People recovering or ageing at home, and the nurses who visit them, need medicine, drinks and measuring instruments brought to a bed or chair, and a screen for calls and readings. We want a home health and delivery robot that drives itself indoors, carries these things, shows a touch display and returns to its dock. We will build 1,000 a year.

It must use our existing dock. This has a tongue 100 mm wide and 36 mm high that reaches 60 mm under the robot, with two sprung pins 60 mm apart that rise to 44 mm. Homes have damp kitchen floors, stairs, sills and spilt drinks. ISO 13482 applies.

We assemble and test in-house. We buy from ordinary trade suppliers of mouldings, castings, forgings, pressings, cut and bent sheet, machined parts, extrusions, rubber, springs and electronics.

| Target | Limit |
|---|---|
| Width, length, height | 480, 580, 1,250 mm |
| Mass, for two people on stairs | 35 kg |
| Load at hand height (400 to 650 mm) | 3 kg, with six beakers of 60 mm held upright |
| Load lower down | 7 kg, a box of 300 x 160 x 150 mm |
| Hand pressing anywhere on the upper load surface's edge | 50 N |
| Speed | 1 m/s |
| Running time | 8 h at 44 W average |
| Sills, ramps | 10 mm, 1 in 12 |
| Turning round | in a passage of 700 mm |
| Stairs | stops short from full speed, floor damp |
| Push at the top, empty or loaded | 25 N without overturning |
| Display centre | 850 to 1,100 mm high |
| Display angle | adjustable by 25 degrees, still under a 2 N touch |
| Spilt drink | no damage to electronics |
| Works cost | €2,500 |

---

I start with the loads. Loaded, the robot weighs 30 + 10 = 40 kg. A ramp of 1 in 12 pulls it back with 40 × 9.81 × 0.083 = 33 N. On wheels of 140 mm that is 2.3 N m, shared by the driven wheels. The hard cases are sills, a damp floor and a narrow passage, so the running gear comes first.

**Six wheels on an uneven floor**

Two driven wheels that steer by their speed difference need no steering gear. With them near the front and casters behind, say 200 mm ahead of the middle, the rear would sweep a circle of about 900 mm, and the passage is 700. I put the axle almost in the middle, with a caster near each corner. The farthest point is then the nose, 270 mm from the axle's middle, so the robot turns in 540 mm.

Six wheels on a rigid frame would leave the driven pair hanging when the casters stand on a sill. Each driven wheel therefore hangs on a trailing arm that lets it rise 10 mm and drop 15. The pivot lies 76 mm ahead of the axle and 52 mm above the floor. A 42 N spring bears on the arm's tail, 114 mm from the pivot. It puts 42 × 114/76 = 63 N on the tyre, and the wheel's own 2.4 kg or so brings that to about 86 N.

The low pivot also turns driving force into tyre load: each newton forward adds 52/76 = 0.68 N. Braking takes away as much. At a friction of 0.3 each tyre brakes with 0.3 × 86/(1 + 0.3 × 0.68) = 21 N, or 43 N for both. That still holds the loaded robot on the ramp.

A geared motor would have to fit in the 77 mm between battery and tyre, or push the battery upward. I take direct-drive hub motors of 3 N m rated and 8 N m peak. The ramp needs 1.15 N m from each. At peak they push with 2 × 8/0.07 = 229 N, and I estimate 115 N to pull the rear casters over a 10 mm sill. Spring-applied brakes of 3.2 N m each hold 6.4 N m with the power off.

Two 6002 bearings carry each wheel on a C45 axle. Half the loaded weight, 196 N, acts 43 mm outside the arm. The axle there is 12 mm high across its flats and bored 8 mm for the leads, which gives a section modulus of about 246 mm³ and 34 MPa. Knocks of three times that are still harmless.

Free arms would let the tower rock, so a 5 mm spring-wire bar ties them together. They move freely as a pair and resist moving against each other.

Just after reversing, the casters' wheels stand ahead of their swivels. Pushed rearward when loaded, the robot then tilts 7 degrees before its drooping wheels leave the floor, and on the casters alone I estimate that 392 N × 63 mm = 25 N m would overturn it, against 27.5 asked. Empty, about 28 would do it, which is hardly a margin. A steel foot therefore hangs from each rear corner of the pan, 12 mm above the floor. The feet touch down at 9 degrees, 75 mm behind the casters' contact. The loaded robot's weight then acts about 50 mm ahead of that contact, so overturning it takes 392 N × 125 mm = 49 N m. Empty, the 50 mm are about 85, and it takes 294 N × 160 mm = 47 N m.

**Weight low, and a wide view**

Eight hours at 44 W is 352 Wh. A 25.2 V, 15 Ah pack holds 378. At 2.7 kg it is worth keeping low, so the chassis is a 5 mm steel pan with a sunk middle: the pack hangs 38 mm above the floor, while the raised ends take the casters at 76 mm. The pack leaves downward through a hatch.

The lidar needs a clear plane low enough to catch furniture legs. It stands at the front of an open slot 34 mm high, and six 14 mm steel posts carry everything above. Two depth cameras look 25 degrees down and 35 degrees up for low things and table tops.

Stairs set the stopping sum. From 1 m/s, 43 N on 40 kg takes 0.47 m, plus 0.1 m of reaction. Sensors in the skirt see an edge too late for that, so they guard only turning and slow reversing. Two more sit 600 mm up in the front, looking 33 degrees down, and see the floor about 890 mm ahead of the casters.

**A tower that carries, and shells that only cover**

A load-bearing plastic tower would have to come apart for every repair. Instead, two slotted aluminium uprights of 20 x 40 mm stand on the upper deck and carry the upper load and the head. A welded frame would need a jig and painting, and would offer no slots for fixings.

The lower load stands on a shelf formed in the rear shell, on four aluminium posts. The tray above hangs on two stainless brackets of 24 x 6 mm. A hand pressing 50 N at a rear corner loads the nearer bracket with about 14.5 N m, and the payload adds 1.8. At the upper screw hole that gives 16,300/111 = 147 MPa, against 205 for 304 steel. A 4 mm bracket would see 330 and bend. The cup rack has six 68 mm holes.

At 1,000 a year the ABS covers justify moulds. Thermoformed shells need cheaper tools, but their screw seats and sensor recesses would have to be added by hand. The rear shell leaves its mould 20 degrees upward, which gives the shelf its draft. The front one leaves 5 degrees upward, and its recesses open that way.

The cost aim keeps press tools out of the frame: plates are laser-cut, and bent where needed. The hub shells, hub covers and neck are gravity die castings with machined seats, since one or two thousand a year would not fill a pressure die.

**A display set by hand**

A motor for the tilt would cost a drive, a sensor and a cable for something people do once a visit, so the tilt is a friction hinge. Six disc springs a side press with 450 N on two faces: 4 × 450 N × 6 mm × 0.16 = 1.7 N m. The head's weight takes at most 0.8 and a 2 N touch 0.3. The lowest friction I expect is 1.25, so it stays put. At the top edge, 147 mm from the pivot, about 6 N tips it forward and 17 N back, since the head's weight helps one way. Pins in arc slots end the travel at 25 degrees back and 5 forward.

**Power, leads and building order**

A 20 A fuse and two relays in series feed the motors. Each relay coil hangs on its own contact of the emergency stop. Wheel leads run through the axles, with a slack loop for the arm's travel. Trunks climb a duct in the slot, and the head's lead goes up between the uprights and through the neck. The plugs that join wheels, skirt, tower and front shell to the rest are keyed, each kind to its own socket.

Arms, springs, casters, rear feet and boards go on the open pan first. Then come the deck with the lidar, the skirt, the wheels from below, the tower, the front shell and the head. The rear shell goes on late, so the drives and the stop circuit can be tested before it closes the tower. In service the battery comes out first, since the wheels' plugs are reached through its hatch; a wheel then drops out after one plug and two screws. Raised kerbs round the holes and drains in the black band lead a spilt drink past the electronics.

**Against the brief**

- Size: met, 420 x 509 x 1,100 mm.
- Mass: met by estimate, 30 kg.
- Loads: met for room and height. The tray floor is at 473 mm, six holes hold the beakers, and 178 mm is free between the mat and the screws under the brackets. The plastic shelf's strength is to be tested.
- Hand on the tray: the brackets hold; the plastic tray and the 3 mm deck under the uprights are to be tested.
- Speed: met, 137 rpm on 140 mm wheels gives 1.0 m/s.
- Running time: 378/44 = 8.6 h with a new pack, to be tested. Below 352/378 = 93% of its capacity it misses the 8 h, so a larger pack or an early change of pack has to be settled.
- Sills: forward, missed from rest on a damp floor, since it needs a friction of about 0.46 and I count on 0.3; otherwise to be tested. Backward it is missed: the arms unload the tyres and it climbs only a few millimetres. That comes from the low pivot, and both misses stay open. From rest at 0.3 each tyre would need 115/(2 × 0.3) − 0.68 × 57.5 = 153 N instead of 86, and backward 231. Stronger springs also take weight off the casters, so somewhat less will do. Either stronger springs or larger casters are worked out, or the buyer must agree that the controller turns the robot and takes every sill forward, with a run-up. The speed for this is to be found on a damp floor, with full beakers.
- Ramp: met on torque and, at a friction of 0.3, on grip.
- Turning: met, 540 mm.
- Stairs: about 0.57 m against 0.89 m seen, to be tested. Down a ramp only 43 − 33 = 10 N is left to brake with, so the controller must hold it to 0.5 m/s there, which takes about 0.55 m.
- Push: met by estimate, except sideways. Just after reversing, which is the worst pose, the rear feet raise what it takes to 49 N m loaded and 47 empty, against 27.5 asked. It still tilts 9 degrees before they catch it, and a sudden push is to be tested. The feet pass 2 mm above a sill of 10 mm; whether they clear every sill is to be tested. After running forward it should take about 40. The rear casters stand only 250 mm apart, so a sideways push of some 15 N m already lifts two casters and the robot rocks. Whether it then withstands 27.5 isn't shown: the sum with tyres and anti-roll bar is still to be done, and if it falls short, the casters must stand wider apart.
- Display: met, centre 946 to 980 mm high, 30 degrees of tilt. Its hold under a touch is to be tested.
- Dock: met, the contacts lie 60 mm apart and 41 mm up, in a notch at least 116 mm wide and about 70 deep. The brief doesn't say where the pins stand along the tongue; that is to be measured on the dock.
- Spills and ISO 13482: to be tested. The standard also needs a risk assessment and a reliability calculation for the stop functions.
- Works cost: not costed, so the €2,500 isn't shown; suppliers' prices and assembly times must be added up before release. The hand-set tilt, the laser-cut frame and the gravity dies serve it.

design.py (build123d, millimetres) builds the pieces and their assembly, and ends with product, the parts list, where each made piece names the folder of its shop programs. Its other words: bodies: what moves as one, the first standing still; joins: how the copies of a body hold; joints: a tree, each at 0 in the pose drawn; holds_by: the pair that keeps a setting, or hand, or load; stops: copies that meet at the end of a range; rolls: how it runs on the floor; springs: their two ends; cables: drawn only; order: each copy with the way it comes from, and how far; show: about six seconds of the product at work; along: threaded on before the wire is fixed; carries: the load of its use; yearly: how many are made in a year; spec: the ratings, loads, sizes and flows of such a product; drives: what moves each axis; tools: tool points with their payload. Part 1 of 4:

FILE: design.py
"""Home health and delivery robot: two hub-motor wheels, four casters, a tray with a cup rack, and a tilting touch display."""

import functools
import math

from build123d import *


# ---------------------------------------------------------------- sizes
# x to the right, y forward, z up. Pieces of the frame are drawn where they stand.
WALL, THIN_WALL, BODY_WALL = 3, 2.5, 3.5  # mouldings
SEAM, FOOT_GAP, SEAL_T = 0.4, 0.6, 2  # the white shells stand clear of band and cap; foam fills the upper gap
LAP_L, LAP_AT, LAP_PLAY, LAP_ZS, LAP_RIB_ZS = 3, 2, 0.1, (345, 770), (400, 500, 600, 700)  # the front shell's lip lies in a rebate of the rear one
KERB_T, KERB_H = 2, 2.5  # keep a spilt drink out of the holes in band and base cover
CLEAR = {3: 3.4, 4: 4.5, 5: 5.5, 6: 6.6, 10: 11}  # clearance holes by thread
PILOT, TAPPING_CLEAR, BOSS_D = 2.3, 3.3, 6.5  # for 2.9 screws in plastics

# Outer bodies as rows: z, half width, y of the rear, y of the widest line, y of the front, fullness of the rear and of the front.
SKIRT_BOTTOM, SKIRT_TOP, SKIRT_RIM = 35, 158, 2
SKIRT = [(SKIRT_BOTTOM, 200, -218, -20, 258, 3, 2.3), (44, 202, -221, -20, 261, 3, 2.3), (68, 205.5, -225, -20, 265, 3, 2.3),
         (102, 208, -228, -20, 268, 3, 2.3), (SKIRT_TOP, 210, -230, -20, 270, 3, 2.3)]
BAND_BOTTOM, BAND_KNEE, BAND_TOP, BAND_BEVEL = 193, 200, 218, 10  # under its face the band is bevelled so far inward
BAND = [(BAND_KNEE, 206, -226, -20, 266, 3, 2.3), (BAND_TOP, 206.5, -226.5, -20, 266.5, 3, 2.3)]
BODY_TOP, CAP_TOP, CAP_REAR, CAP_FALL = 797, 838, -12, 6.5  # heights at the rear edge; both fall toward the front
BODY = [(BAND_TOP, 206, -226, -20, 266, 3, 2.3), (250, 203.5, -223, -20, 260, 3, 2.3), (266, 201, -217, -20, 257, 3, 2.3),
        (274, 199.5, -206, -19, 255.5, 3, 2.3), (279, 198.5, -180, -16, 254.5, 3, 2.3), (285, 197.5, -110, -8, 253.5, 3, 2.3),
        (295, 195.5, -52, 10, 251.5, 3, 2.3), (310, 192.5, -16, 32, 248.5, 3, 2.3), (330, 189.5, 3, 52, 244.5, 3, 2.3),
        (360, 185.5, 14, 66, 238, 3, 2.3), (405, 181, 20, 73, 229, 3, 2.4), (480, 175.5, 22, 76, 214, 3, 2.5),
        (550, 170, 23, 77, 200, 3, 2.6), (630, 163, 25, 78, 184, 3, 2.7), (700, 158.5, 26, 78, 171, 3, 2.8),
        (738, 156, 22, 77, 166, 3.1, 2.9), (760, 154.5, 11, 75, 163, 3.4, 3), (775, 153.5, -4, 73, 161, 3.8, 3),
        (783, 153, -11, 72, 160, 4, 3), (BODY_TOP, 152, CAP_REAR, 72, 158, 4, 3)]
CAP_RIM, CAP_EDGE = (BODY_TOP + SEAM, *BODY[-1][1:]), 23  # its shoulder curves in so far
BODY_ROWS, RUN_OUT = 64, 50  # the body is lofted past both ends and trimmed
LEAN_FROM, LEAN_TO = 560, 735  # between these heights the rows take up the cap's fall
BROW_Z, BROW_DEPTH = BODY_TOP - 14, 0.7  # a fine groove across the rear shell, under the cap; it runs out at the flanks

# Running gear
WHEEL_D, TYRE_W, TRACK, AXLE_Y = 140, 38, 324, 8
AXLE_Z = WHEEL_D / 2
ARM_Y, ARM_Z, BUMP, DROOP = 84, 52, 7.5, 11  # each wheel trails from this low pivot, 10 up and 15 down, so that its pull presses it onto the floor
# Loaded, the robot pulls its rear casters over a sill of 10 with 115 N, for which the floor needs a friction of 0.46
CASTER_D, CASTER_W, CASTER_H, CASTER_STEM, TRAIL, CASTER_ROOM = 60, 20, 76, 20, 19, 51
REAR_CASTER, FRONT_CASTER = (125, -128), (102, 203)  # the front pair touches the floor 165 ahead of the centre of mass
ARCH_FOOT, ARCH_CROWN, ARCH_TOP = 53, 38, 62  # radii and height of the arches through which the front casters swing

# Chassis
PLATE, PAN_T, DECK_T = 3, 5, 5
PAN_Z, WING_Z, DECK_Z, UPPER_Z = SKIRT_BOTTOM + WALL, CASTER_H, 141, 209  # undersides
PAN_TOP, WING_TOP, DECK_TOP, UPPER_TOP = PAN_Z + PAN_T, WING_Z + PAN_T, DECK_Z + DECK_T, UPPER_Z + PLATE
PAN_HALF, PAN_REAR, PAN_FRONT = 95, -84, 105
GUIDE_X, GUIDE_Y = 108, -30
POST_D = 14
BATTERY_W, BATTERY_L, BATTERY_H, PAD_T = 132, 130, 68, 4
HATCH_W, HATCH_L = BATTERY_W + 6, BATTERY_L + 6


def pairs(*points):
    """Each point and its mirror image across the middle, left one first."""
    return [(s * x, *rest) for x, *rest in points for s in (-1, 1)]


def grid(dx, dy, x=0, y=0):
    return [(x + sx * dx / 2, y + sy * dy / 2) for sy in (-1, 1) for sx in (-1, 1)]


GUIDES, BAR_SCREWS = pairs((GUIDE_X, GUIDE_Y)), pairs((55, ARM_Y))
PILLARS = pairs((92, -181), (118, 150))  # a foot hangs under each of the rear pair
SLOT_POSTS = pairs((175, -130), (136, -70), (90, 65))
CASTERS = pairs(REAR_CASTER, FRONT_CASTER)
SKIRT_SCREWS = pairs((104, -60), (85, 60))
COVER_SCREWS = pairs((137, -138), (85, 180))
BAND_SCREWS = pairs((135, -165), (100, 165))
BATTERY_SCREWS, HATCH_SCREWS = grid(110, 90), grid(160, 56)
COVER_TOP = SKIRT_TOP + 1
DUCT_Y, DUCT_D, TRUNK_HOLE = -120, 50, 30
LIDAR_Y, LIDAR_D, LIDAR_H, LIDAR_HOLES = 160, 60, 43, 36
NOTCH_TOP, NOTCH_HALF, NOTCH_FOOT, NOTCH_END = 44, 58, 73, -150
CONTACTS = pairs((30, -188))
CLIFF_SENSORS, CLIFF_D = pairs((113, -189), (180, -98), (152, 150)), 12  # outside the casters' sweep; they guard turning and reversing, at 0.2 m/s at most
DOCK_EYE, DRAINS, DRAIN_D = (32, -207), pairs((75, -205), (185, -20), (75, 228)), 6  # in the band's floor
SONAR_Z, SONAR_D, SONAR_ANGLES = 104, 16, (-42, -12, 12, 42)
BUMPER_Z, BUMPER_H, BUMPER_T, BUMPER_ANGLE, BUMPER_LEAD, BUMPER_HOLE = 79, 18, 12, 60, -56, 4  # a safety edge round the nose, so many degrees each way
VENT_Y, VENT_L, VENT_H, VENT_ZS = -88, 36, 3, (204, 212)

# Shelf, tray and rack
SHELF_Z, SHELF_HALF, SHELF_END, SHELF_BOW, MAT_T = 275, 176, 0, 22, 2
SHELF_POSTS, SHELF_POST_D = pairs((105, -140), (115, -35)), 12
BRACKET_X, BRACKET_W, BRACKET_T, BRACKET_Y, BRACKET_BOTTOM, BRACKET_TIP = 92, 24, 6, 26, 410, -140
BRACKET_SCREW_ZS = (421, 447)
TRAY_Z, TRAY_H, TRAY_HALF, TRAY_REAR, TRAY_FRONT, TRAY_FOOT = 470, 15, 183, -217, 17, 6
TRAY_SCREWS = pairs((BRACKET_X, -125), (BRACKET_X, -20))
RACK_TOP, RACK_H, RACK_HALF, RACK_REAR, RACK_FRONT = 542, 11, 178, -214, 14
RACK_POSTS, RACK_POST_D, SPIGOT_D, SPIGOT_L = pairs((149, -165), (149, -35)), 14, 8, 6
CUP_D, CUP_PITCH, CUP_ROWS = 68, 100, (-152, -48)

# Tower frame
CROSSBAR_Y, CROSSBAR_T, CROSSBAR_Z = BRACKET_Y + BODY_WALL, 5, sum(BRACKET_SCREW_ZS) / 2
UPRIGHT_X, UPRIGHT_W, UPRIGHT_D = 65, 20, 40
UPRIGHT_Y = CROSSBAR_Y + CROSSBAR_T + UPRIGHT_D / 2
UPRIGHT_FRONT = UPRIGHT_Y + UPRIGHT_D / 2
UPRIGHT_SCREWS = pairs((UPRIGHT_X, UPRIGHT_Y - 10), (UPRIGHT_X, UPRIGHT_Y + 10))
TOP_Z, TOP_T = 796, 6
TOP_TOP = TOP_Z + TOP_T
CAP_SCREWS, CAP_HOLE, CAP_PINS = pairs((95, 105)), 4, pairs((105, 25))
REAR_PULL, FRONT_PULL = 20, 5  # the white shells leave their moulds so many degrees upward
SHELL_FIXINGS = [(300, 150), (660, 85)]  # height and length of the front shell's standoffs
STOP_AT, RELEASE_AT, FAR_SENSORS = (0, 162, 725), (0, 172, 668), pairs((105, 166, 600))  # seats on the front shell
# Two depth cameras, each with a field 58 degrees high. One looks 25 degrees down, and sees the floor from 330 ahead of the skirt; the other, turned over, looks 35 degrees up,
# and sees the robot's whole height from 310 ahead of the skirt, and a table's edge at 750 from 140. Seat, turn, and how far the shell's inside lies from the seat at the bracket's screws
CAMERAS, CAMERA_DIP = [((0, 186.5, 560), 0, 1.5), ((0, 223, 380), 180, 13)], 25
FAR_DIP, FAR_SPLAY = 33, 10

# Neck and hinge
NECK_Y, NECK_W, NECK_D, NECK_WALL, NECK_BEND, STUB, STUB_RISE = 45, 60, 30, 4, 24, 18, 10
FOOT_W, FOOT_D, FOOT_TOP, FLARE_TOP, FOOT_HOLLOW = 70, 44, 835, 842, 812
NECK_SCREWS, NECK_BORE = grid(48, 20, y=NECK_Y), 20
PIVOT_Z = 936
PIVOT_Y = NECK_Y + NECK_BEND * (1 - math.sin(math.radians(STUB_RISE))) + STUB * math.cos(math.radians(STUB_RISE))
LUG_X, LUG_R, LUG_NOSE, SHOULDER_BACK, PIVOT_D = 18, 13.5, 2.5, 11, 8
STOP_R, STOP_PIN_D, STOP_PIN_HOLE = 11, 4, 3.98
TILT, TILT_RANGE = 25, 30  # it leans back so far, and tips forward through the range
SWITCH_Z, SWITCH_W, SWITCH_H, SWITCH_LEDGE = 811, 33, 16, 2

# Head: drawn about the pivot, y up along the display and z toward its face
HEAD_W, HEAD_H, HEAD_R, HEAD_MID = 350, 249, 34, 22
MOUTH_Z, BULGE_Z, LIP_Z, BACK_Z, SPLIT_Z, FACE_Z = -15, 6, 32, 53, 64, 72
BULGE_W, BULGE_H, BULGE_R, LIP_W = 316, 132, 27, 212
COLLAR_W, COLLAR_H, COLLAR_Y, MOUTH_W, MOUTH_H, MOUTH_R = 96, 55, 3, 63, 41, 11
HEAD_SCREWS, HEAD_WELL = pairs((151, HEAD_MID + 104), (165, HEAD_MID)), 10
BUTTON_Y, BUTTON_HOLE = 58, 19.25
SPEAKERS, SPEAKER_EARS = pairs((46, -76)), 56
CARRIER_Z, CARRIER_T = 30, 3
CARRIER_SCREWS = pairs((130, HEAD_MID - 42), (130, HEAD_MID + 42), (60, HEAD_MID - 42), (60, HEAD_MID + 42))
GLASS_W, GLASS_H, GLASS_T, PANEL_W, PANEL_H, PANEL_Y = 338, 237, 1.5, 306, 190, HEAD_MID - 6
EYE_Y, MIC_X, TAPE_T = HEAD_MID + 104, 70, 0.5
HEAD = Plane((0, PIVOT_Y, PIVOT_Z), x_dir=(-1, 0, 0), z_dir=(0, math.cos(math.radians(TILT)), math.sin(math.radians(TILT)))).location

UP = (Align.CENTER, Align.CENTER, Align.MIN)
DOWN = (Align.CENTER, Align.CENTER, Align.MAX)


# ---------------------------------------------------------------- sculpted bodies
def tan(degrees):
    return math.tan(math.radians(degrees))


def fall(y):
    """How far the cap lies lower at y than at its rear edge."""
    return (y - CAP_REAR) * tan(CAP_FALL)


def section(z, half, rear, mid, front, n_rear, n_front, seam=1):
    """An outline of two half ovals, level up to LEAN_FROM and falling toward the front above it. n: 2 is an ellipse, 4 nearly square. Its one vertex lies at the front (seam 1) or the rear."""
    lean = min(max((z - LEAN_FROM) / (LEAN_TO - LEAN_FROM), 0), 1)
    points = []
    for k in range(32):
        c, s = math.cos(a := math.pi * (k / 16 + seam / 2)), math.sin(a)
        n, depth = (n_front, front - mid) if s > 0 else (n_rear, mid - rear)
        r = (abs(c) ** n + abs(s) ** n) ** (-1 / n)
        y = mid + depth * r * s
        points.append(Vector(half * r * c, y, z - lean * lean * (3 - 2 * lean) * fall(y)))
    return Wire([Edge.make_spline(points, periodic=True, parameters=list(range(33)))])


def smooth(rows, count):
    """So many rows at even steps, on curves through the given ones that never overshoot them."""
    steps = [math.hypot(b[0] - a[0], 0.35 * (b[2] - a[2])) for a, b in zip(rows, rows[1:])]
    rates = [[(v - u) / h for u, v in zip(a, b)] for a, b, h in zip(rows, rows[1:], steps)]
    slopes = [rates[0], *([2 * p * q / (p + q) if p * q > 0 else 0 for p, q in zip(a, b)] for a, b in zip(rates, rates[1:])), rates[-1]]
    out = []
    for i in range(count):
        s, k = i * sum(steps) / (count - 1), 0
        while k < len(steps) - 1 and s > steps[k]:
            s, k = s - steps[k], k + 1
        t, h = s / steps[k], steps[k]
        out.append(tuple((1 + 2 * t) * (1 - t) ** 2 * a + t * (1 - t) ** 2 * h * p + t * t * (3 - 2 * t) * b + t * t * (t - 1) * h * q
                         for a, b, p, q in zip(rows[k], rows[k + 1], slopes[k], slopes[k + 1])))
    return out


def row_at(rows, z):
    """The row at a height; beyond the ends the walls run straight on."""
    k = min(max(sum(r[0] <= z for r in rows) - 1, 0), len(rows) - 2)
    t = (z - rows[k][0]) / (rows[k + 1][0] - rows[k][0])
    return tuple(a + (b - a) * t for a, b in zip(rows[k], rows[k + 1]))


def shrunk(row, inset):
    z, half, rear, mid, front, *fullness = row
    return (z, half - inset, rear + inset, mid, front - inset, *fullness)


def lofted(rows, count, inset=0.0, below=0.0, above=0.0, seam=1):
    """The solid through the rows, or the room that a wall of that thickness leaves; below and above move its ends outward."""
    rows, laid = smooth(rows, 12 * count), []
    for k, row in enumerate(rows):
        a, b = rows[max(k - 1, 0)], rows[min(k + 1, len(rows) - 1)]
        slant = math.atan2(b[2] - a[2], b[0] - a[0])
        side = row_at(rows, row[0] - inset * math.sin(slant))
        laid.append((side[0], side[1] - inset, row[2] + inset * math.cos(slant), row[3], side[4] - inset, *row[5:]))
    low, high = rows[0][0] - below, rows[-1][0] + above
    laid = [row_at(laid, low), *(r for r in laid if low + 0.5 < r[0] < high - 0.5), row_at(laid, high)]
    return Solid.make_loft([section(*r, seam) for r in smooth(laid, count)])


def outline_point(row, bearing, inset=0.0):
    """Place on a row's outline, in a direction from its middle (0 is forward); z points out of the wall and y up."""
    z, half, rear, mid, front, n_rear, n_front = row
    dx, dy = math.sin(math.radians(bearing)), math.cos(math.radians(bearing))
    n, depth = (n_front, front - mid) if dy > 0 else (n_rear, mid - rear)
    r = (abs(dx / half) ** n + abs(dy / depth) ** n) ** (-1 / n)
    out = Vector(math.copysign(abs(dx * r / half) ** (n - 1) / half, dx), math.copysign(abs(dy * r / depth) ** (n - 1) / depth, dy)).normalized()
    return Plane(Vector(dx * r, mid + dy * r, z) - out * inset, x_dir=Vector(0, 0, 1).cross(out), z_dir=out)


def boss(x, y, root, tip, d=BOSS_D):
    """A drafted post from the height root to the height tip, d across at its tip."""
    return Solid.make_cone(d / 2 + abs(tip - root) * tan(1), d / 2, abs(tip - root), Plane((x, y, root), z_dir=(0, 0, tip - root)))


def cored(x, y, mouth, floor, d=PILOT):
    """A screw's pilot hole that runs on down to the wall, on a drafted pin."""
    return Solid.make_cone(d / 2, d / 2 - abs(floor - mouth) * tan(0.6), abs(floor - mouth), Plane((x, y, mouth), z_dir=(0, 0, floor - mouth)))


def rod(x, y, z0, z1, d):
    return Solid.make_cylinder(d / 2, abs(z1 - z0), Plane((x, y, min(z0, z1))))


def rounded_wire(w, h, r, z, x=0.0, y=0.0):
    with BuildSketch() as shape:
        RectangleRounded(w, h, r)
    return shape.wire().moved(Location((x, y, z)))


def drafted(w, h, r, z0, z1, draft, x=0.0, y=0.0):
    """A block with round corners, w by h at z0, that narrows toward z1."""
    less = abs(z1 - z0) * tan(draft)
    return Solid.make_loft([rounded_wire(w, h, r, z0, x, y), rounded_wire(w - 2 * less, h - 2 * less, r - less, z1, x, y)], ruled=True)


def locator(place, root, tip, depth=7, t=2.2):
    """A thin drafted rib that stands inward from a place on a wall, from the height root to the height tip."""
    flat = Plane((place.origin.X, place.origin.Y, 0), x_dir=place.z_dir, z_dir=(0, 0, 1))
    return drafted(depth, t, t / 2 - 0.35, root, tip, 0.7, x=-depth / 2).moved(flat.location)


# ---------------------------------------------------------------- base covers
def notch(inset):
    """The raised channel under the rear, into which a dock's tongue runs."""
    top, low = NOTCH_TOP + inset, SKIRT_BOTTOM - 3
    spread = (NOTCH_FOOT - NOTCH_HALF) / (NOTCH_TOP - SKIRT_BOTTOM)
    ring = lambda z, half, end: Wire.make_polygon([(-half, -260, z), (half, -260, z), (half, end, z), (-half, end, z)])
    half = NOTCH_HALF + inset * 0.28
    return Solid.make_loft([ring(low, half + (top - low) * spread, NOTCH_END + inset * 0.6 + (top - low) * 0.5), ring(top, half, NOTCH_END + inset * 0.6)], ruled=True)


@functools.cache
def skirt_body(inset):
    with BuildPart() as tub:
        add(lofted(SKIRT, 6, inset, below=-inset, above=2 * bool(inset)))
        fillet(tub.edges().sort_by(Axis.Z)[0], 4.5 - inset)
        if not inset:
            fillet(tub.edges().sort_by(Axis.Z)[-1], SKIRT_RIM)
        add(notch(inset), mode=Mode.SUBTRACT)
    return tub.part


def skirt_row(z):
    return row_at(smooth(SKIRT, 40), z)


SONARS = [outline_point(skirt_row(SONAR_Z), angle) for angle in SONAR_ANGLES]
BUMPER_WAY = outline_point(skirt_row(BUMPER_Z), BUMPER_LEAD)


def caster_arches(more=0.0):
    spread = (ARCH_FOOT - ARCH_CROWN) / (ARCH_TOP - SKIRT_BOTTOM)
    return [Solid.make_cone(ARCH_FOOT + spread, ARCH_CROWN, ARCH_TOP - SKIRT_BOTTOM + 1, Plane((x, y, SKIRT_BOTTOM - 1 + more))) for x, y in pairs(FRONT_CASTER)]


@functools.cache
def skirt_moulding():
    with BuildPart() as skirt:
        add(skirt_body(0))
        add(skirt_body(WALL), mode=Mode.SUBTRACT)
        with BuildSketch(Plane.XY.offset(SKIRT_BOTTOM - 1)):  # openings in the floor
            with Locations(pairs(REAR_CASTER)):
                Circle(CASTER_ROOM)
            with Locations(pairs((TRACK / 2 - 1.5, AXLE_Y))):  # a wheel comes out downward, with its brake
                RectangleRounded(TYRE_W + 9, WHEEL_D + 5, 9)
            with Locations((0, AXLE_Y - 4)):
                Rectangle(TRACK, 88)
            with Locations(BAR_SCREWS):
                Circle(6.5)
            RectangleRounded(HATCH_W + 4, HATCH_L + 4, 5)
            with Locations(SKIRT_SCREWS):
                Circle(CLEAR[4] / 2)
            with Locations(PILLARS[:2]):  # for the rear feet
                Circle(POST_D / 2 + 1)
            with Locations(CLIFF_SENSORS):
                Circle(CLIFF_D / 2)
        extrude(amount=WALL + 1.2, mode=Mode.SUBTRACT)
        add(caster_arches(), mode=Mode.SUBTRACT)
        add([rod(x, y, NOTCH_TOP - 1, NOTCH_TOP + WALL + 1, CLEAR[4]) for x, y in CONTACTS], mode=Mode.SUBTRACT)
    return skirt.part


def make_skirt():
    with BuildPart() as skirt:
        add(skirt_moulding())
        with Locations(*SONARS):  # drilled for the ultrasonic sensors
            Cylinder(SONAR_D / 2, 12, mode=Mode.SUBTRACT)
        with Locations(BUMPER_WAY):  # and for the safety edge's lead
            Cylinder(BUMPER_HOLE / 2, 12, mode=Mode.SUBTRACT)
    return skirt.part


COVER_LIP = 8


def cover_body(inset):
    edge = WALL + 0.6 + inset
    low = COVER_TOP - COVER_LIP - 2 * bool(inset)
    return Solid.make_loft([section(*shrunk((z, *SKIRT[-1][1:]), edge + (z - COVER_TOP + COVER_LIP) * tan(1.5))) for z in (low, COVER_TOP - inset)], ruled=True)


def duct_body(inset):
    return boss(0, DUCT_Y, COVER_TOP - WALL - 1 if inset else COVER_TOP - 1, BAND_BOTTOM - 1 - inset, DUCT_D - 2 * inset)


def screw_well(x, y, inset):
    """A well in the base cover, down to the deck; inset 0 is its hidden side."""
    return boss(x, y, COVER_TOP + (KERB_H + 1 if inset else -1), DECK_TOP + inset, 14 - 2 * inset)


def kerb_hole(x, y, d, low, high):
    """A hole through a floor and its kerb, which widens upward."""
    return boss(x, y, high + 0.5, low - 0.5, d)


COVER_HOLES = [*((x, y, POST_D + 2) for x, y in SLOT_POSTS), (0, LIDAR_Y, LIDAR_D + 3)]
RIB_BEARINGS = (-150, -100, -70, -25, 25, 70, 100, 150)
BAND_HOLES = [*((x, y, POST_D + 2) for x, y in SLOT_POSTS), (0, DUCT_Y, TRUNK_HOLE)]


def make_base_cover():
    with BuildPart() as cover:
        add(cover_body(0))
        add(cover_body(THIN_WALL), mode=Mode.SUBTRACT)
        add(duct_body(0))
        add(duct_body(THIN_WALL), mode=Mode.SUBTRACT)
        add([screw_well(x, y, 0) for x, y in COVER_SCREWS])
        add([boss(x, y, COVER_TOP - 1, COVER_TOP + KERB_H, d + 2 * KERB_T) for x, y, d in (*COVER_HOLES, *((x, y, 9.5) for x, y in COVER_SCREWS))])
        add([kerb_hole(*hole, COVER_TOP - THIN_WALL, COVER_TOP + KERB_H) for hole in COVER_HOLES], mode=Mode.SUBTRACT)
        add([screw_well(x, y, THIN_WALL) for x, y in COVER_SCREWS], mode=Mode.SUBTRACT)
        with BuildSketch(Plane.XY.offset(DECK_TOP - 1)):
            with Locations(COVER_SCREWS):
                Circle(CLEAR[4] / 2)
            with Locations((0, DUCT_Y)):
                Circle(TRUNK_HOLE / 2)
        extrude(amount=BAND_TOP - DECK_TOP, mode=Mode.SUBTRACT)
    return cover.part


def band_body(inset, past=2):
    """A bevel under an upright face; a room in it reaches past the rim."""
    bevel = math.degrees(math.atan2(BAND_KNEE - BAND_BOTTOM, BAND_BEVEL))
    floor = shrunk((BAND_BOTTOM + inset, *BAND[0][1:]), BAND_BEVEL + inset * tan(bevel / 2))
    knee, rim = (shrunk(row_at(BAND, z), inset) for z in (BAND_KNEE + inset * tan(45 - bevel / 2), BAND_TOP + past * bool(inset)))
    return Solid.make_loft([section(*row) for row in (floor, knee, rim)], ruled=True)


def band_vents(side):
    """The two slots in one flank, as the side core that forms them."""
    bars = [drafted(VENT_L + 1, VENT_H + 1, 1.9, 235, 192, 0.7, x=side * VENT_Y, y=z) for z in VENT_ZS]
    return [bar.moved(Plane((0, 0, 0), x_dir=(0, side, 0), z_dir=(side, 0, 0)).location) for bar in bars]


def make_band():
    floor, inside = BAND_BOTTOM + THIN_WALL, band_body(THIN_WALL / 2, 6)
    with BuildPart() as band:
        add(band_body(0))
        add(band_body(THIN_WALL), mode=Mode.SUBTRACT)
        add([boss(x, y, floor - 1, UPPER_Z) for x, y in BAND_SCREWS])
        # Ribs that centre the white shells, each with a web to the wall; the front shell leans further in
        add(inside & Compound([locator(outline_point(BAND[0], bearing, BODY_WALL + (1.5 if abs(bearing) < 90 else 1)), floor - 1, BAND_TOP + 5) for bearing in RIB_BEARINGS]))
        add(inside & Compound([locator(outline_point(BAND[0], bearing, 1), floor - 1, BAND_TOP - 1, t=1.6) for bearing in RIB_BEARINGS]))
        add([cored(x, y, UPPER_Z, floor) for x, y in BAND_SCREWS], mode=Mode.SUBTRACT)
        add([boss(x, y, floor - 1, floor + 2 * KERB_H, d + 2 * KERB_T) for x, y, d in BAND_HOLES])
        add([kerb_hole(*hole, BAND_BOTTOM, floor + 2 * KERB_H) for hole in BAND_HOLES], mode=Mode.SUBTRACT)
        with BuildSketch(Plane.XY.offset(BAND_BOTTOM)):
            with Locations(DRAINS):
                Circle(DRAIN_D / 2)
            with Locations(DOCK_EYE):
                Circle(CLIFF_D / 2)
        extrude(amount=THIN_WALL, mode=Mode.SUBTRACT)
        add(band_vents(-1) + band_vents(1), mode=Mode.SUBTRACT)
    return band.part


# ---------------------------------------------------------------- white shells
SHELL_FOOT, SHELL_TOP = BAND_TOP + FOOT_GAP, CAP_RIM[0] - SEAL_T
SEAM_HEIGHTS = (150, 190, 218, 245, 270, 292, 315, 345, 390, 450, 550, 650, 740, 820, 1000, 1200)


def seam_line(ahead):
    """The seam down the flanks, along their widest line, seen from the side."""
    rows = [(0, *BODY[0][1:]), *BODY, (1300, *BODY[-1][1:])]
    return Wire([Edge.make_spline([Vector(-400, row_at(rows, z)[3] + ahead, z) for z in SEAM_HEIGHTS])])


def shell_share(side, seam, foot=0.0, head=0.0):
    """The space ahead of (side 1) or behind a seam, between band and cap. foot and head raise its ends."""
    low, high, far = seam @ 0, seam @ 1, side * 650
    corners = [high, Vector(-400, far, high.Z), Vector(-400, far, low.Z), low]
    flank = Face(Wire([*seam.edges(), *(Edge.make_line(p, q) for p, q in zip(corners, corners[1:]))]))
    between = Face(Wire.make_polygon([*((-400, y, SHELL_FOOT + foot) for y in (-700, 700)), *((-400, y, SHELL_TOP + head - fall(y)) for y in (700, -700))]))
    return Solid.extrude((flank & between).faces()[0], (800, 0, 0))


def lap_zone(more):
    """The stretch of both flanks in which the lip lies, grown by so much."""
    (low, high), back = LAP_ZS, SEAM / 2 - LAP_L - more
    return shell_share(1, seam_line(back)) & Solid.make_box(600, 50, high - low + 2 * more, Plane((-300, 40, low - more)))


def lap_rib(side, z):
    """Inside the rear shell, along the way in which it leaves the mould; it holds the lip in its rebate."""
    _, half, _, mid, *_ = row_at(BODY, z)
    place = Plane((side * (half - 3.5), mid + 3, z), x_dir=(1, 0, 0), z_dir=(0, -1, tan(REAR_PULL)))
    return drafted(9, 1.6, 0.5, 0, 34, -0.6).moved(place.location)


def rim_lug(x, y):
    """Flush with the rear shell's rim; a screw of the cap stands in its hole, and leaves it free in height."""
    rim = Location((x, y, SHELL_TOP - fall(y)), (-CAP_FALL, 0, 0))
    return drafted(16, 56, 7, 1, -BODY_WALL, 3, y=-20).moved(rim)


def shelf_outline(z, half, end, rear=-300):
    """Open to the rear; the far end bows toward the rear as the tower's wall does."""
    with BuildSketch() as plan:
        with BuildLine():
            Polyline((-half, end + SHELF_BOW), (-half, rear), (half, rear), (half, end + SHELF_BOW))
            ThreePointArc((half, end + SHELF_BOW), (0, end), (-half, end + SHELF_BOW))
        make_face()
        fillet(plan.vertices().group_by(Axis.Y)[-1], half - SHELF_HALF + 26)
    return plan.wire().moved(Location((0, 0, z)))


def shelf_pocket(inset):
    return Solid.make_loft([shelf_outline(SHELF_Z - inset, SHELF_HALF + inset, SHELF_END + inset), shelf_outline(400, SHELF_HALF + 14 + inset, SHELF_END + 12 + inset)], ruled=True)


POCKET_ROOM = Solid.make_box(2 * SHELF_HALF + 18, 100, 55, Plane((-SHELF_HALF - 9, -60, SHELF_Z - 10)))  # here the shelf reaches past the seam, inside the front shell


def bracket_recess(x, inset):
    """The flat seat of a tray bracket; its top slopes, so that it leaves the mould."""
    def ring(y, more, rise):
        low, high = BRACKET_BOTTOM - 1.5 - more, TRAY_Z - 2 + more + rise
        return rounded_wire(BRACKET_W + 3 + 2 * more, high - low, 1.5 + more, -y, x, (low + high) / 2).moved(Plane.XZ.location)
    return Solid.make_loft([ring(BRACKET_Y + inset, inset, 0), ring(BRACKET_Y - 10, inset + 0.8, (10 + inset) * tan(REAR_PULL + 5))], ruled=True)


@functools.cache
def rear_body(inset):
    with BuildPart() as body:
        add(lofted(BODY, BODY_ROWS, inset, RUN_OUT + inset, RUN_OUT + inset))
        add(shelf_pocket(inset), mode=Mode.SUBTRACT)
        add([bracket_recess(x, inset) for x in (-BRACKET_X, BRACKET_X)], mode=Mode.SUBTRACT)
    return body.part


def brow_groove():
    """A ring whose inner edge cuts the groove; its long upper flank leaves the mould."""
    middle = Vector(0, CAP_RIM[3], BROW_Z - fall(CAP_RIM[3]))
    rays = [Vector(math.sin(a := math.pi * k / 24), math.cos(a), -math.cos(a) * tan(CAP_FALL)).normalized() for k in range(48)]
    face = [max((point for point, _ in rear_body(0).find_intersection_points(Axis(middle, ray))), key=ray.dot) for ray in rays]

    def ring(out, up, ahead=0.0):
        return Wire([Edge.make_spline([point + ray * out + (0, ahead, up) for point, ray in zip(face, rays)], periodic=True, parameters=list(range(49)))])
    core = Solid.make_loft([ring(0.8, -2), ring(0.8, -0.8), ring(0.2, 0, BROW_DEPTH + 0.2), ring(1.2, 1.8), ring(1.2, 3)], ruled=True)
    return Solid.make_loft([ring(3, -1.5), ring(3, 2.5)], ruled=True).cut(core)


@functools.cache
def rear_moulding():
    with BuildPart() as shell:
        add(rear_body(0))
        add(shell_share(-1, seam_line(-SEAM / 2)).fuse(POCKET_ROOM), mode=Mode.INTERSECT)
        add(rear_body(BODY_WALL).cut(*(lap_rib(s, z) for s in (-1, 1) for z in LAP_RIB_ZS), *(rim_lug(x, y) for x, y in CAP_PINS)), mode=Mode.SUBTRACT)
        add((rear_body(LAP_AT - LAP_PLAY) & lap_zone(1.5)).cut(rear_body(BODY_WALL + 3 * LAP_PLAY)), mode=Mode.SUBTRACT)
        add(brow_groove(), mode=Mode.SUBTRACT)
    return shell.part


BRACKET_SCREWS, SLEEVE_D, SLEEVE_HOLE, SUNK_D = pairs(*((BRACKET_X, z) for z in BRACKET_SCREW_ZS)), 10, 11.5, 9.2


def make_rear_shell():
    with BuildPart() as shell:
        add(rear_moulding())
        with Locations(Plane.XY.offset(SHELF_Z)), Locations(SHELF_POSTS):  # under the mat
            CounterSinkHole(CLEAR[4] / 2, SUNK_D / 2, 8, 90)
        with Locations(Plane.XZ.offset(-BRACKET_Y)), Locations(BRACKET_SCREWS):
            Cylinder(SLEEVE_HOLE / 2, 12, mode=Mode.SUBTRACT)
        add([rod(x, y, TOP_Z - 12, TOP_Z, CLEAR[5]) for x, y in CAP_PINS], mode=Mode.SUBTRACT)
    return shell.part


def on_front(at):
    """A seat on the front shell, square to the way in which it leaves the mould."""
    return Plane(at, x_dir=(-1, 0, 0), z_dir=(0, 1, tan(FRONT_PULL))).location


SHELL_SEATS = pairs(*((UPRIGHT_X, UPRIGHT_FRONT + length, z) for z, length in SHELL_FIXINGS))
WINDOW_W, WINDOW_H, WINDOW_T, STOP_HOLE = 96, 30, 2, 22.25
CAMERA_TILT = Rot(CAMERA_DIP + FRONT_PULL, 0, 0)
CAMERA_MOUNTS, CAMERA_BACK, CAMERA_SCREWS = [on_front(seat) * Rot(0, 0, turn) for seat, turn, _ in CAMERAS], -30, pairs((22.5, 0))
CAMERA_SEATS = [mount * CAMERA_TILT for mount in CAMERA_MOUNTS]
FAR_TILTS = [Rot(FAR_DIP + FRONT_PULL, 0, 0) * Rot(0, math.copysign(FAR_SPLAY, -x) * math.cos(math.radians(FAR_DIP)), 0) for x, _, _ in FAR_SENSORS]
FAR_SEATS = [on_front(seat) * tilt for seat, tilt in zip(FAR_SENSORS, FAR_TILTS)]
MOUNT_T, MOUNT_W, MOUNT_SCREWS = 2, 60, pairs((22, 56))
MOUNT_TOE, MOUNT_KNEE = (tuple((CAMERA_TILT * Pos(0, y, CAMERA_BACK - MOUNT_T / 2)).position)[1:] for y in (-9, 32))
MOUNT_FOLD, MOUNT_Z = [MOUNT_TOE, MOUNT_KNEE, (64, MOUNT_KNEE[1])], MOUNT_KNEE[1] + MOUNT_T / 2


def flared(floor, d, depth, angle):
    """A round recess that widens from its floor."""
    return Solid.make_loft([Wire.make_circle(d / 2 + z * tan(angle), floor.offset(z)) for z in (0, depth / 2, depth)])


def shell_well(x, y, z, inset):
    """The well of a screw; with the whole wall as inset, its hidden side."""
    return flared(Plane((x, y + BODY_WALL - inset, z), z_dir=(0, 1, 0)), 12 + 2 * inset, 30 + inset, FRONT_PULL + 3 + inset / 4)


def scoop(tilt, w, h, r, left, right, top, bottom, inset):
    """A recess whose floor, w by h, looks down; its mouth stands 25 further out, and drops away under the line of sight."""
    floor = rounded_wire(w + 1.7 * inset, h + inset, r + inset / 2, -inset).moved(tilt)
    left, right, top, bottom = left - inset, right + inset, top + inset, bottom - 1.8 * inset
    return Solid.make_loft([floor, rounded_wire(right - left, top - bottom, r + 2 + inset, 25, (left + right) / 2, (top + bottom) / 2)], ruled=True)


def front_recesses(inset):
    """Screw wells and the seats of camera windows, far cliff sensors and buttons."""
    windows = [scoop(CAMERA_TILT, WINDOW_W + 1, WINDOW_H + 1, 8.5, -54, 54, 16, -68, inset).moved(mount) for mount in CAMERA_MOUNTS]
    far = [scoop(tilt, 20, 20, 8, *((-15, 19) if seat[0] < 0 else (-19, 15)), 13, -42, inset).moved(on_front(seat)) for seat, tilt in zip(FAR_SENSORS, FAR_TILTS)]
    buttons = [flared(Plane.XY.offset(-inset), d + 2 * inset, 20, 16 + inset / 4).moved(on_front(seat)) for seat, d in ((STOP_AT, 52), (RELEASE_AT, 26))]
    return [*(shell_well(*seat, inset) for seat in SHELL_SEATS), *windows, *far, *buttons]


def front_body(inset):
    with BuildPart() as body:
        add(lofted(BODY, BODY_ROWS, inset, RUN_OUT + inset, RUN_OUT + inset, seam=-1))
        add(front_recesses(inset), mode=Mode.SUBTRACT)
    return body.part


@functools.cache
def front_moulding():
    with BuildPart() as shell:
        add(front_body(0))
        add(shell_share(1, seam_line(SEAM / 2)), mode=Mode.INTERSECT)
        add(lofted(BODY, BODY_ROWS, LAP_AT + LAP_PLAY, RUN_OUT, RUN_OUT, seam=-1) & lap_zone(0))
        add(front_body(BODY_WALL), mode=Mode.SUBTRACT)
        for mount, (_, _, wall) in zip(CAMERA_MOUNTS, CAMERAS):
            with Locations(mount):
                add([boss(x, y, wall + 1.5, MOUNT_Z) for x, y in MOUNT_SCREWS])
                add([cored(x, y, MOUNT_Z, wall - 0.5) for x, y in MOUNT_SCREWS], mode=Mode.SUBTRACT)
                add(Solid.extrude(Face(rounded_wire(WINDOW_W - 12, WINDOW_H - 8, 5, 0.5, y=1.5).moved(CAMERA_TILT)), (0, 0, -6)), mode=Mode.SUBTRACT)
        with Locations(*map(on_front, SHELL_SEATS)):
            add(rod(0, 0, -1, BODY_WALL + 1, 6), mode=Mode.SUBTRACT)
    return shell.part


def make_front_shell():
    with BuildPart() as shell:
        add(front_moulding())
        with Locations(on_front(STOP_AT)):
            Cylinder(STOP_HOLE / 2, 12, mode=Mode.SUBTRACT)
        with Locations(on_front(RELEASE_AT)):
            Cylinder(BUTTON_HOLE / 2, 12, mode=Mode.SUBTRACT)
        with Locations(*FAR_SEATS):
            Cylinder(CLIFF_D / 2, 12, mode=Mode.SUBTRACT)
    return shell.part


def make_camera_window():
    with BuildPart() as window:
        with BuildSketch():
            RectangleRounded(WINDOW_W, WINDOW_H, 8)
        extrude(amount=WINDOW_T)
    return window.part


def make_camera_bracket():
    with BuildPart() as bracket:
        add(folded(MOUNT_FOLD, MOUNT_T, MOUNT_T, MOUNT_W))
        add(holes(MOUNT_SCREWS, TAPPING_CLEAR + 0.5, MOUNT_Z - MOUNT_T, MOUNT_T), mode=Mode.SUBTRACT)
        with Locations(CAMERA_TILT):
            add(holes(CAMERA_SCREWS, CLEAR[3], CAMERA_BACK - MOUNT_T, MOUNT_T), mode=Mode.SUBTRACT)
    return bracket.part


def make_mat():
    half, rear, far = SHELF_HALF - 2, -202, SHELF_END - 2
    with BuildPart() as mat:
        with BuildSketch() as plan:
            with BuildLine():
                Polyline((-half, far + SHELF_BOW), (-half, rear + 26))
                ThreePointArc((-half, rear + 26), (0, rear), (half, rear + 26))
                Polyline((half, rear + 26), (half, far + SHELF_BOW))
                ThreePointArc((half, far + SHELF_BOW), (0, far), (-half, far + SHELF_BOW))
            make_face()
            fillet(plan.vertices().group_by(Axis.Y)[0], 140)
            fillet(plan.vertices().group_by(Axis.Y)[-1], 25)
        extrude(amount=MAT_T)
    return mat.part


# ---------------------------------------------------------------- top cap
SWITCH_SEAT = Plane((0, CAP_REAR + 4.5, SWITCH_Z), x_dir=(1, 0, 0), z_dir=(0, -1, 0)).location


@functools.cache
def cap_body(inset, past=1.5):
    """A shoulder of a quarter ellipse under a flat top; a room in it reaches past the rim."""
    centre, rows = CAP_RIM[0] - 3, []
    first = math.asin((3 - past * bool(inset)) / (CAP_TOP - inset - centre))
    for k in range(6):
        a = first + (math.radians(84) - first) * k / 5
        z = centre + (CAP_TOP - inset - centre) * math.sin(a)
        rows.append(shrunk((z, *CAP_RIM[1:]), CAP_EDGE - (CAP_EDGE - inset) * math.cos(a)))
    return Solid.make_loft([section(*row) for row in rows])


def switch_core():
    """The oval recess of the power switch and the opening in its floor, as the side core that forms them."""
    with BuildPart() as core:
        with BuildSketch():
            SlotOverall(SWITCH_W, SWITCH_H)
        extrude(amount=55)
        with BuildSketch():
            SlotOverall(SWITCH_W - 2 * SWITCH_LEDGE + 0.2, SWITCH_H - 2 * SWITCH_LEDGE + 0.2)
        extrude(amount=-9)
    return core.part.moved(SWITCH_SEAT)


def neck_section(w, d, corner):
    """Crowned front and back, flat flanks and round corners."""
    with BuildSketch() as shape:
        with BuildLine():
            for s in (-1, 1):
                ThreePointArc((-w / 2, s * (d / 2 - 3.5)), (0, s * d / 2), (w / 2, s * (d / 2 - 3.5)))
                Line((s * w / 2, 3.5 - d / 2), (s * w / 2, d / 2 - 3.5))
        make_face()
        fillet(shape.vertices(), corner)
    return shape.face()


def cap_well(x, y, inset):
    """A well in the cap, down to the top plate; inset 0 is its hidden side."""
    return boss(x, y, CAP_TOP + 1, TOP_TOP + inset, 14.5 - 2 * inset)


def make_top_cap():
    with BuildPart() as cap:
        add(cap_body(0))
        add(cap_body(WALL), mode=Mode.SUBTRACT)
        add([boss(x, y, CAP_TOP - fall(y) - 1.5, TOP_TOP) for x, y in CAP_SCREWS])
        add([cored(x, y, TOP_TOP, CAP_TOP - fall(y) - WALL - 0.5, 2.8) for x, y in CAP_SCREWS], mode=Mode.SUBTRACT)  # for 3.5 screws
        add([cap_well(x, y, 0) & cap_body(WALL / 2) for x, y in CAP_PINS])
        add([cap_well(x, y, WALL) for x, y in CAP_PINS] + holes(CAP_PINS, CLEAR[4], TOP_TOP, WALL), mode=Mode.SUBTRACT)
        for bearing in (-140, -55, 55, 140):  # ribs that centre the white shells, each with a web to the wall
            rib, web = (outline_point(CAP_RIM, bearing, inset) for inset in (BODY_WALL + 1.2, 1))
            rim = BODY_TOP - fall(rib.origin.Y)
            add(locator(rib, rim + CAP_TOP - BODY_TOP, rim - 4) & cap_body(WALL / 2, 6))
            add(locator(web, rim + 22, rim + 1.5, t=1.6) & cap_body(WALL / 2, 6))
        extrude(neck_section(FOOT_W + 2.5, FOOT_D + 2.5, 10).moved(Location((0, NECK_Y, TOP_TOP))), CAP_TOP - TOP_TOP, (0, 0, 1), mode=Mode.SUBTRACT)
        add(drafted(SWITCH_W + 4, 12, 1.5, SWITCH_Z + 15, SWITCH_Z - 9.5, 1, y=SWITCH_SEAT.position.Y + THIN_WALL - 5.75) & cap_body(WALL / 2))  # the floor of the recess
        add(switch_core(), mode=Mode.SUBTRACT)
    return cap.part


def cap_seal():
    outer, inner = (section(*shrunk(CAP_RIM, inset)) for inset in (0.2, WALL - 0.2))
    return Solid.extrude(Face(outer, [inner]), (0, 0, -SEAL_T))


# ---------------------------------------------------------------- tray and rack
def dish(half, rear, front, z0, z1, draft, inset):
    """Bowed toward the rear, with round corners; it narrows from z0 to z1."""
    def ring(z, less):
        x, near, far = half - less, rear + less, front - less
        with BuildSketch() as plan:
            with BuildLine():
                Polyline((-x, near + 30), (-x, far), (x, far), (x, near + 30))
                ThreePointArc((x, near + 30), (0, near), (-x, near + 30))
            make_face()
            fillet(plan.vertices().group_by(Axis.Y)[0], 62 - less)
            fillet(plan.vertices().group_by(Axis.Y)[-1], 40 - less)
        return plan.wire().moved(Location((0, 0, z)))
    return Solid.make_loft([ring(z0, inset), ring(z1, inset + abs(z1 - z0) * tan(draft))], ruled=True)


def tray_body(inset):
    with BuildPart() as body:
        add(dish(TRAY_HALF, TRAY_REAR, TRAY_FRONT, TRAY_Z + TRAY_H + bool(inset), TRAY_Z + inset, 4, inset))
        fillet(body.edges().group_by(Axis.Z)[0], 4.5 - inset)
    return body.part


INSERT_D, INSERT_L = 5, 6


def make_tray():
    foot = TRAY_Z - TRAY_FOOT
    with BuildPart() as tray:
        add(tray_body(0))
        add(tray_body(WALL), mode=Mode.SUBTRACT)
        add([boss(x, y, TRAY_Z + 1, foot, 2 * INSERT_D) for x, y in TRAY_SCREWS])
        add([rod(x, y, foot, foot + INSERT_L + 1, INSERT_D) for x, y in TRAY_SCREWS], mode=Mode.SUBTRACT)
        add([rod(x, y, TRAY_Z, TRAY_Z + WALL, CLEAR[4]) for x, y in RACK_POSTS], mode=Mode.SUBTRACT)
    return tray.part


CUPS = [(x, y) for y in CUP_ROWS for x in (-CUP_PITCH, 0, CUP_PITCH)]
RACK_SEAT = RACK_TOP - WALL - SPIGOT_L - 0.5


def rack_body(inset):
    with BuildPart() as body:
        add(dish(RACK_HALF, RACK_REAR, RACK_FRONT, RACK_TOP - RACK_H - bool(inset), RACK_TOP - inset, 4, inset))
        fillet(body.edges().group_by(Axis.Z)[-1], 5 - inset)
    return body.part


def cup_hole(x, y, more=0.0):
    return Solid.make_cone(CUP_D / 2 + 0.6 + more, CUP_D / 2 + more, 8, Plane((x, y, RACK_TOP + 1), z_dir=(0, 0, -1)))


def make_cup_rack():
    with BuildPart() as rack:
        add(rack_body(0))
        add(rack_body(WALL), mode=Mode.SUBTRACT)
        add([boss(x, y, RACK_TOP - 1, RACK_TOP - 7, CUP_D + 4.5) for x, y in CUPS])
        add([cup_hole(x, y) for x, y in CUPS], mode=Mode.SUBTRACT)
        add([boss(x, y, RACK_TOP - 1, RACK_SEAT, RACK_POST_D - 1) for x, y in RACK_POSTS])
        add([rod(x, y, RACK_SEAT, RACK_TOP - WALL, SPIGOT_D + 0.2) for x, y in RACK_POSTS], mode=Mode.SUBTRACT)
    return rack.part


# ---------------------------------------------------------------- neck
STUB_FRAME = Plane((0, PIVOT_Y, PIVOT_Z), x_dir=(-1, 0, 0), z_dir=(0, 1, tan(STUB_RISE))).location  # z runs out of the neck's end


def neck_path(low, short):
    """The neck's centre line, from the height low to so far short of the pivot."""
    rise = math.radians(STUB_RISE)
    back = lambda s: Vector(0, PIVOT_Y - s * math.cos(rise), PIVOT_Z - s * math.sin(rise))
    knee = Vector(0, NECK_Y, back(STUB).Z - NECK_BEND * math.cos(rise))
    return Wire([Edge.make_line((0, NECK_Y, low), knee), Edge.make_tangent_arc(knee, (0, 0, 1), back(STUB)), Edge.make_line(back(STUB), back(short))])


def neck_core(past):
    """The hollow and the gap between the lugs; past lengthens both ends."""
    wide = Solid.sweep(neck_section(NECK_W - 2 * NECK_WALL, NECK_D - 2 * NECK_WALL, 5).moved(Location((0, NECK_Y, FLARE_TOP))), neck_path(FLARE_TOP, STUB - 2))
    flare = Solid.make_loft([neck_section(w - 2 * NECK_WALL, d - 2 * NECK_WALL, 5).outer_wire().moved(Location((0, NECK_Y, z)))
                             for w, d, z in ((FOOT_W - 2, FOOT_D - 2, FOOT_HOLLOW), (FOOT_W - 2, FOOT_D - 2, FOOT_TOP - 2), (NECK_W, NECK_D, FLARE_TOP))], ruled=True)
    fork = Solid.make_box(NECK_BORE, 2 * LUG_R + 6, SHOULDER_BACK + LUG_NOSE + LUG_R + past, Plane((-NECK_BORE / 2, -LUG_R - 3, -SHOULDER_BACK)))
    foot = drafted(NECK_W - 26, FOOT_D - 14, 8, TOP_TOP - past, FOOT_HOLLOW + 1, 0, y=NECK_Y)
    return wide.fuse(foot, flare, rod(0, 0, -STUB, -SHOULDER_BACK + 1, NECK_BORE - 1).moved(STUB_FRAME), fork.moved(STUB_FRAME))

def neck_body(stock=0.0):
    """The outside; stock lies on the foot's face and on the lugs' cheeks."""
    at = lambda w, d, corner, z: neck_section(w, d, corner).moved(Location((0, NECK_Y, z)))
    with BuildPart() as body:
        extrude(at(FOOT_W, FOOT_D, 9, TOP_TOP - stock), FOOT_TOP - TOP_TOP + stock, (0, 0, 1))
        loft([at(FOOT_W, FOOT_D, 9, FOOT_TOP), at(NECK_W, NECK_D, 9, FLARE_TOP)], ruled=True)
        sweep(at(NECK_W, NECK_D, 9, FLARE_TOP), neck_path(FLARE_TOP, SHOULDER_BACK))
        with Locations(STUB_FRAME * Pos(0, 0, -SHOULDER_BACK)), Locations(Rot(0, -1.5, 0), Rot(0, 1.5, 0)):  # draft on the end
            Box(NECK_W + 4, NECK_D + 4, 5, align=UP, mode=Mode.SUBTRACT)
        with BuildSketch(Plane((0, PIVOT_Y, PIVOT_Z), x_dir=(0, 1, tan(STUB_RISE)), z_dir=(1, 0, 0))):  # lugs
            with Locations((LUG_NOSE, 0)):
                Circle(LUG_R)
                Rectangle(LUG_NOSE + SHOULDER_BACK + 2, 2 * LUG_R, align=(Align.MAX, Align.CENTER))
        extrude(amount=LUG_X + stock, both=True, taper=1.5)
    return body.part


STOP_PIN_AT = (0, PIVOT_Y + STOP_R * math.cos(math.radians(STUB_RISE)), PIVOT_Z + STOP_R * math.sin(math.radians(STUB_RISE)))


def make_neck():
    with BuildPart() as neck:
        add(neck_body())
        add(neck_core(1), mode=Mode.SUBTRACT)
        add([rod(x, y, TOP_TOP, FOOT_HOLLOW, 5) for x, y in NECK_SCREWS], mode=Mode.SUBTRACT)  # M5
        with Locations(Plane((0, PIVOT_Y, PIVOT_Z), z_dir=(1, 0, 0))):
            Cylinder(3, NECK_W, mode=Mode.SUBTRACT)  # M6
        with Locations(Plane(STOP_PIN_AT, z_dir=(1, 0, 0))):
            Cylinder(STOP_PIN_HOLE / 2, NECK_W, mode=Mode.SUBTRACT)
    return neck.part


PITCH = {3: 0.5, 4: 0.7, 5: 0.8, 6: 1, 10: 1.5}


def tapped(d, depth):
    """A blind thread from z = 0 down, with the drilled hole three pitches deeper."""
    core, end = (d - PITCH[d]) / 2, -depth - 3 * PITCH[d]
    with BuildPart() as hole:
        with BuildSketch(Plane.XZ):
            Polygon((0, 0), (0, end - 0.6 * core), (core, end), (core, -depth), (d / 2, -depth), (d / 2, 0), align=None)
        revolve(axis=Axis.Z)
    return hole.part


# ---------------------------------------------------------------- head
def head_body(inset):
    """The head shell's outside, or the room in it."""
    i, lip_h = inset, HEAD_H / 2 - BULGE_H / 2 + 20
    def block(w, h, r, z0, z1, y, edge):
        shape = drafted(w - 2 * i, h - 2 * i, r - i, z0, z1 + i, 2, y=y)
        return shape.fillet(edge - i, shape.edges().group_by(Axis.Z)[0])
    with BuildPart() as body:
        add(block(HEAD_W, HEAD_H, HEAD_R, SPLIT_Z + bool(i), BACK_Z, HEAD_MID, 3.5))
        add(block(BULGE_W, BULGE_H, BULGE_R, BACK_Z + 4, BULGE_Z, HEAD_MID, 3.5))
        add(block(LIP_W, lip_h, 5, SPLIT_Z - 4, LIP_Z, HEAD_MID - HEAD_H / 2 + lip_h / 2 + 0.5, 3))
    return body.part


GRILLE = [(x + 3.5 * i, y - 4 + 3.5 * j) for x, y in SPEAKERS for i in range(-6, 7) for j in range(-3, 4) if (i + j) % 2 == 0 and (i / 6.3) ** 2 + (j / 3.9) ** 2 <= 1]
SPEAKER_SCREWS = [(x + s * SPEAKER_EARS / 2, y) for x, y in SPEAKERS for s in (-1, 1)]
SPEAKER_Z, HEAD_SCREW_Z, COLLAR_LIP = LIP_Z + 10, BACK_Z + 3, 1.3


def make_head_shell():
    with BuildPart() as shell:
        add(head_body(0))
        add(head_body(THIN_WALL), mode=Mode.SUBTRACT)
        add([boss(x, y, BACK_Z + 1, HEAD_SCREW_Z + THIN_WALL, HEAD_WELL + 2 * THIN_WALL) for x, y in HEAD_SCREWS])
        add([boss(x, y, BULGE_Z + 1, CARRIER_Z, 6) for x, y in CARRIER_SCREWS])
        add([boss(x, y, LIP_Z + 1, SPEAKER_Z, 6) for x, y in SPEAKER_SCREWS])
        add([boss(x, y, BACK_Z - 1, HEAD_SCREW_Z, HEAD_WELL) for x, y in HEAD_SCREWS], mode=Mode.SUBTRACT)
        add([rod(x, y, BACK_Z, SPLIT_Z, TAPPING_CLEAR) for x, y in HEAD_SCREWS], mode=Mode.SUBTRACT)
        add([cored(x, y, CARRIER_Z, BULGE_Z + THIN_WALL) for x, y in CARRIER_SCREWS], mode=Mode.SUBTRACT)
        add([rod(x, y, SPEAKER_Z - 8, SPEAKER_Z, PILOT) for x, y in SPEAKER_SCREWS], mode=Mode.SUBTRACT)
        with BuildSketch(Plane.XY.offset(BULGE_Z)):
            with Locations((0, COLLAR_Y)):
                RectangleRounded(COLLAR_W - 2 * COLLAR_LIP + 0.4, COLLAR_H - 2 * COLLAR_LIP + 0.4, COLLAR_H / 2 - 0.8 - COLLAR_LIP)
            with Locations((0, BUTTON_Y)):
                Circle(BUTTON_HOLE / 2)
        extrude(amount=THIN_WALL, mode=Mode.SUBTRACT)
        with BuildSketch(Plane.XY.offset(LIP_Z)):
            with Locations(GRILLE):
                Circle(1.1)
        extrude(amount=THIN_WALL, mode=Mode.SUBTRACT)
    return shell.part


GLASS_Z = FACE_Z - GLASS_T
LEDGE_Z = GLASS_Z - TAPE_T


def bezel_body(inset):
    return drafted(HEAD_W - 2 * inset, HEAD_H - 2 * inset, HEAD_R - inset, SPLIT_Z - 4 * bool(inset), LEDGE_Z - THIN_WALL if inset else FACE_Z, 2, y=HEAD_MID)


def make_bezel():
    inner, under = THIN_WALL + 0.3, LEDGE_Z - THIN_WALL
    with BuildPart() as bezel:
        add(bezel_body(0))
        fillet(bezel.edges().group_by(Axis.Z)[-1], 2)
        add(drafted(HEAD_W - 2 * inner, HEAD_H - 2 * inner, HEAD_R - inner, SPLIT_Z, SPLIT_Z - 2.5, 3, y=HEAD_MID))  # tongue
        add(bezel_body(inner + 1.2), mode=Mode.SUBTRACT)
        add(drafted(GLASS_W + 2, GLASS_H + 2, HEAD_R - 5, LEDGE_Z, FACE_Z + 1, -2, y=HEAD_MID), mode=Mode.SUBTRACT)
        add([boss(x, y, under + 1, HEAD_SCREW_Z + THIN_WALL) for x, y in HEAD_SCREWS])
        add([rod(x, y, BACK_Z, under, PILOT) for x, y in HEAD_SCREWS], mode=Mode.SUBTRACT)
        with BuildSketch(Plane.XY.offset(under)):
            with Locations((0, PANEL_Y)):
                RectangleRounded(PANEL_W + 2, PANEL_H + 2, 1)
            with Locations((0, EYE_Y)):
                Circle(4.5)
            with Locations(pairs((MIC_X, EYE_Y))):
                Circle(1.5)
        extrude(amount=THIN_WALL, mode=Mode.SUBTRACT)
    return bezel.part


def collar_ring(inset, z):
    return rounded_wire(COLLAR_W - 2 * inset, COLLAR_H - 2 * inset, COLLAR_H / 2 - 1 - inset, z, y=COLLAR_Y)


def mouth_ring(inset, z):
    more = THIN_WALL - inset
    return rounded_wire(MOUTH_W + 2 * more, MOUTH_H + 2 * more, MOUTH_R + more, z)


def collar_body(inset):
    return Solid.make_loft([mouth_ring(inset, MOUTH_Z), collar_ring(inset, BULGE_Z)], ruled=True)


def make_collar():
    with BuildPart() as collar:
        add(collar_body(0))
        extrude(Face(collar_ring(COLLAR_LIP, BULGE_Z)), THIN_WALL, (0, 0, 1))  # spigot
        add(collar_body(THIN_WALL), mode=Mode.SUBTRACT)
        extrude(Face(collar_ring(THIN_WALL, BULGE_Z)), THIN_WALL, (0, 0, 1), mode=Mode.SUBTRACT)
    return collar.part


# ---------------------------------------------------------------- sheet metal
def folded(corners, t, r, width):
    """A sheet t thick and width across x, whose middle runs through the (y, z) corners, with bends of inside radius r."""
    points = [Vector(*c) for c in corners]
    lefts = [Vector(-(q - p).Y, (q - p).X).normalized() for p, q in zip(points, points[1:])]
    shifts = [lefts[0], *((a + b) / (1 + a.dot(b)) for a, b in zip(lefts, lefts[1:])), lefts[-1]]
    turns = [a.cross(b).Z for a, b in zip(lefts, lefts[1:])]
    with BuildPart() as sheet:
        with BuildSketch(Plane.YZ) as side:
            Polygon(*(p - s * t / 2 for p, s in zip(points, shifts)), *(p + s * t / 2 for p, s in zip(points[::-1], shifts[::-1])), align=None)
            for p, s, turn in zip(points[1:], shifts[1:], turns):
                for way in (1, -1):
                    fillet(side.vertices().sort_by_distance(p + s * way * t / 2)[0], r if way * turn > 0 else r + t)
        extrude(amount=width / 2, both=True)
    return sheet.part


def plan_of(half_outline, corner):
    """A symmetric outline from its right half, with round corners."""
    with BuildSketch() as plan:
        Polygon(*half_outline, *((-x, y) for x, y in half_outline[::-1]), align=None)
        fillet(plan.vertices(), corner)
    return plan.sketch


def holes(points, d, z, t):
    return [rod(x, y, z, z + t, d) for x, y in points]


# The electronics
BRIDGE_Z, BRIDGE_T, BRIDGE_W, BRIDGE_REAR, BRIDGE_FRONT, BRIDGE_FOOT = PAN_Z + BATTERY_H + PAD_T, 2, 180, -96, 111, 20
BRIDGE_SCREWS = pairs((55, BRIDGE_REAR - 12), (55, BRIDGE_FRONT + 12))
STANDOFF_D, STANDOFF_L, BOARD_T, BOARD_EDGE, BOARD_CORNER = 4.2, 10, 1.6, 4, 3
DRIVE_BOARD, POWER_BOARD, MOTION_BOARD = (72, 90), (166, 68), (110, 60)
DRIVE_AT = [Location((-39, 42, BRIDGE_Z + STANDOFF_L), (0, 0, 180)), Location((39, 42, BRIDGE_Z + STANDOFF_L))]
MOTION_AT, POWER_AT = Location((16, -45, BRIDGE_Z + STANDOFF_L)), Location((0, -153, WING_Z + STANDOFF_L))
DRIVE_SOCKETS = {"supply": (16, 38), "motor": (26, 0), "hall": (15, -40), "bus": (-14, -40)}
POWER_SOCKETS = {"battery": (-74, 10), "charge": (-64, -27), "left": (40, 28), "right": (58, 28), "stop": (-46, -29), "buttons": (-30, -29),
                 "left brake": (-14, -29), "right brake": (-4, -29), "signals": (16, -29), "computers": (44, -29), "logic": (78, -4)}
MOTION_SOCKETS = {"logic": (38, -25), "computer": (50, 2), "left": (-24, 25), "right": (24, 25), "battery": (-50, 2),
                  "tower": (-38, -25), "skirt": (-23, -25), "signals": (-2, -25)}
COMPUTER_Y, COMPUTER_EARS, PORT_PITCH, PORT_Z, PORT_PLUG, JACK_D = 140, 124, 17, 13, 28, 5.5
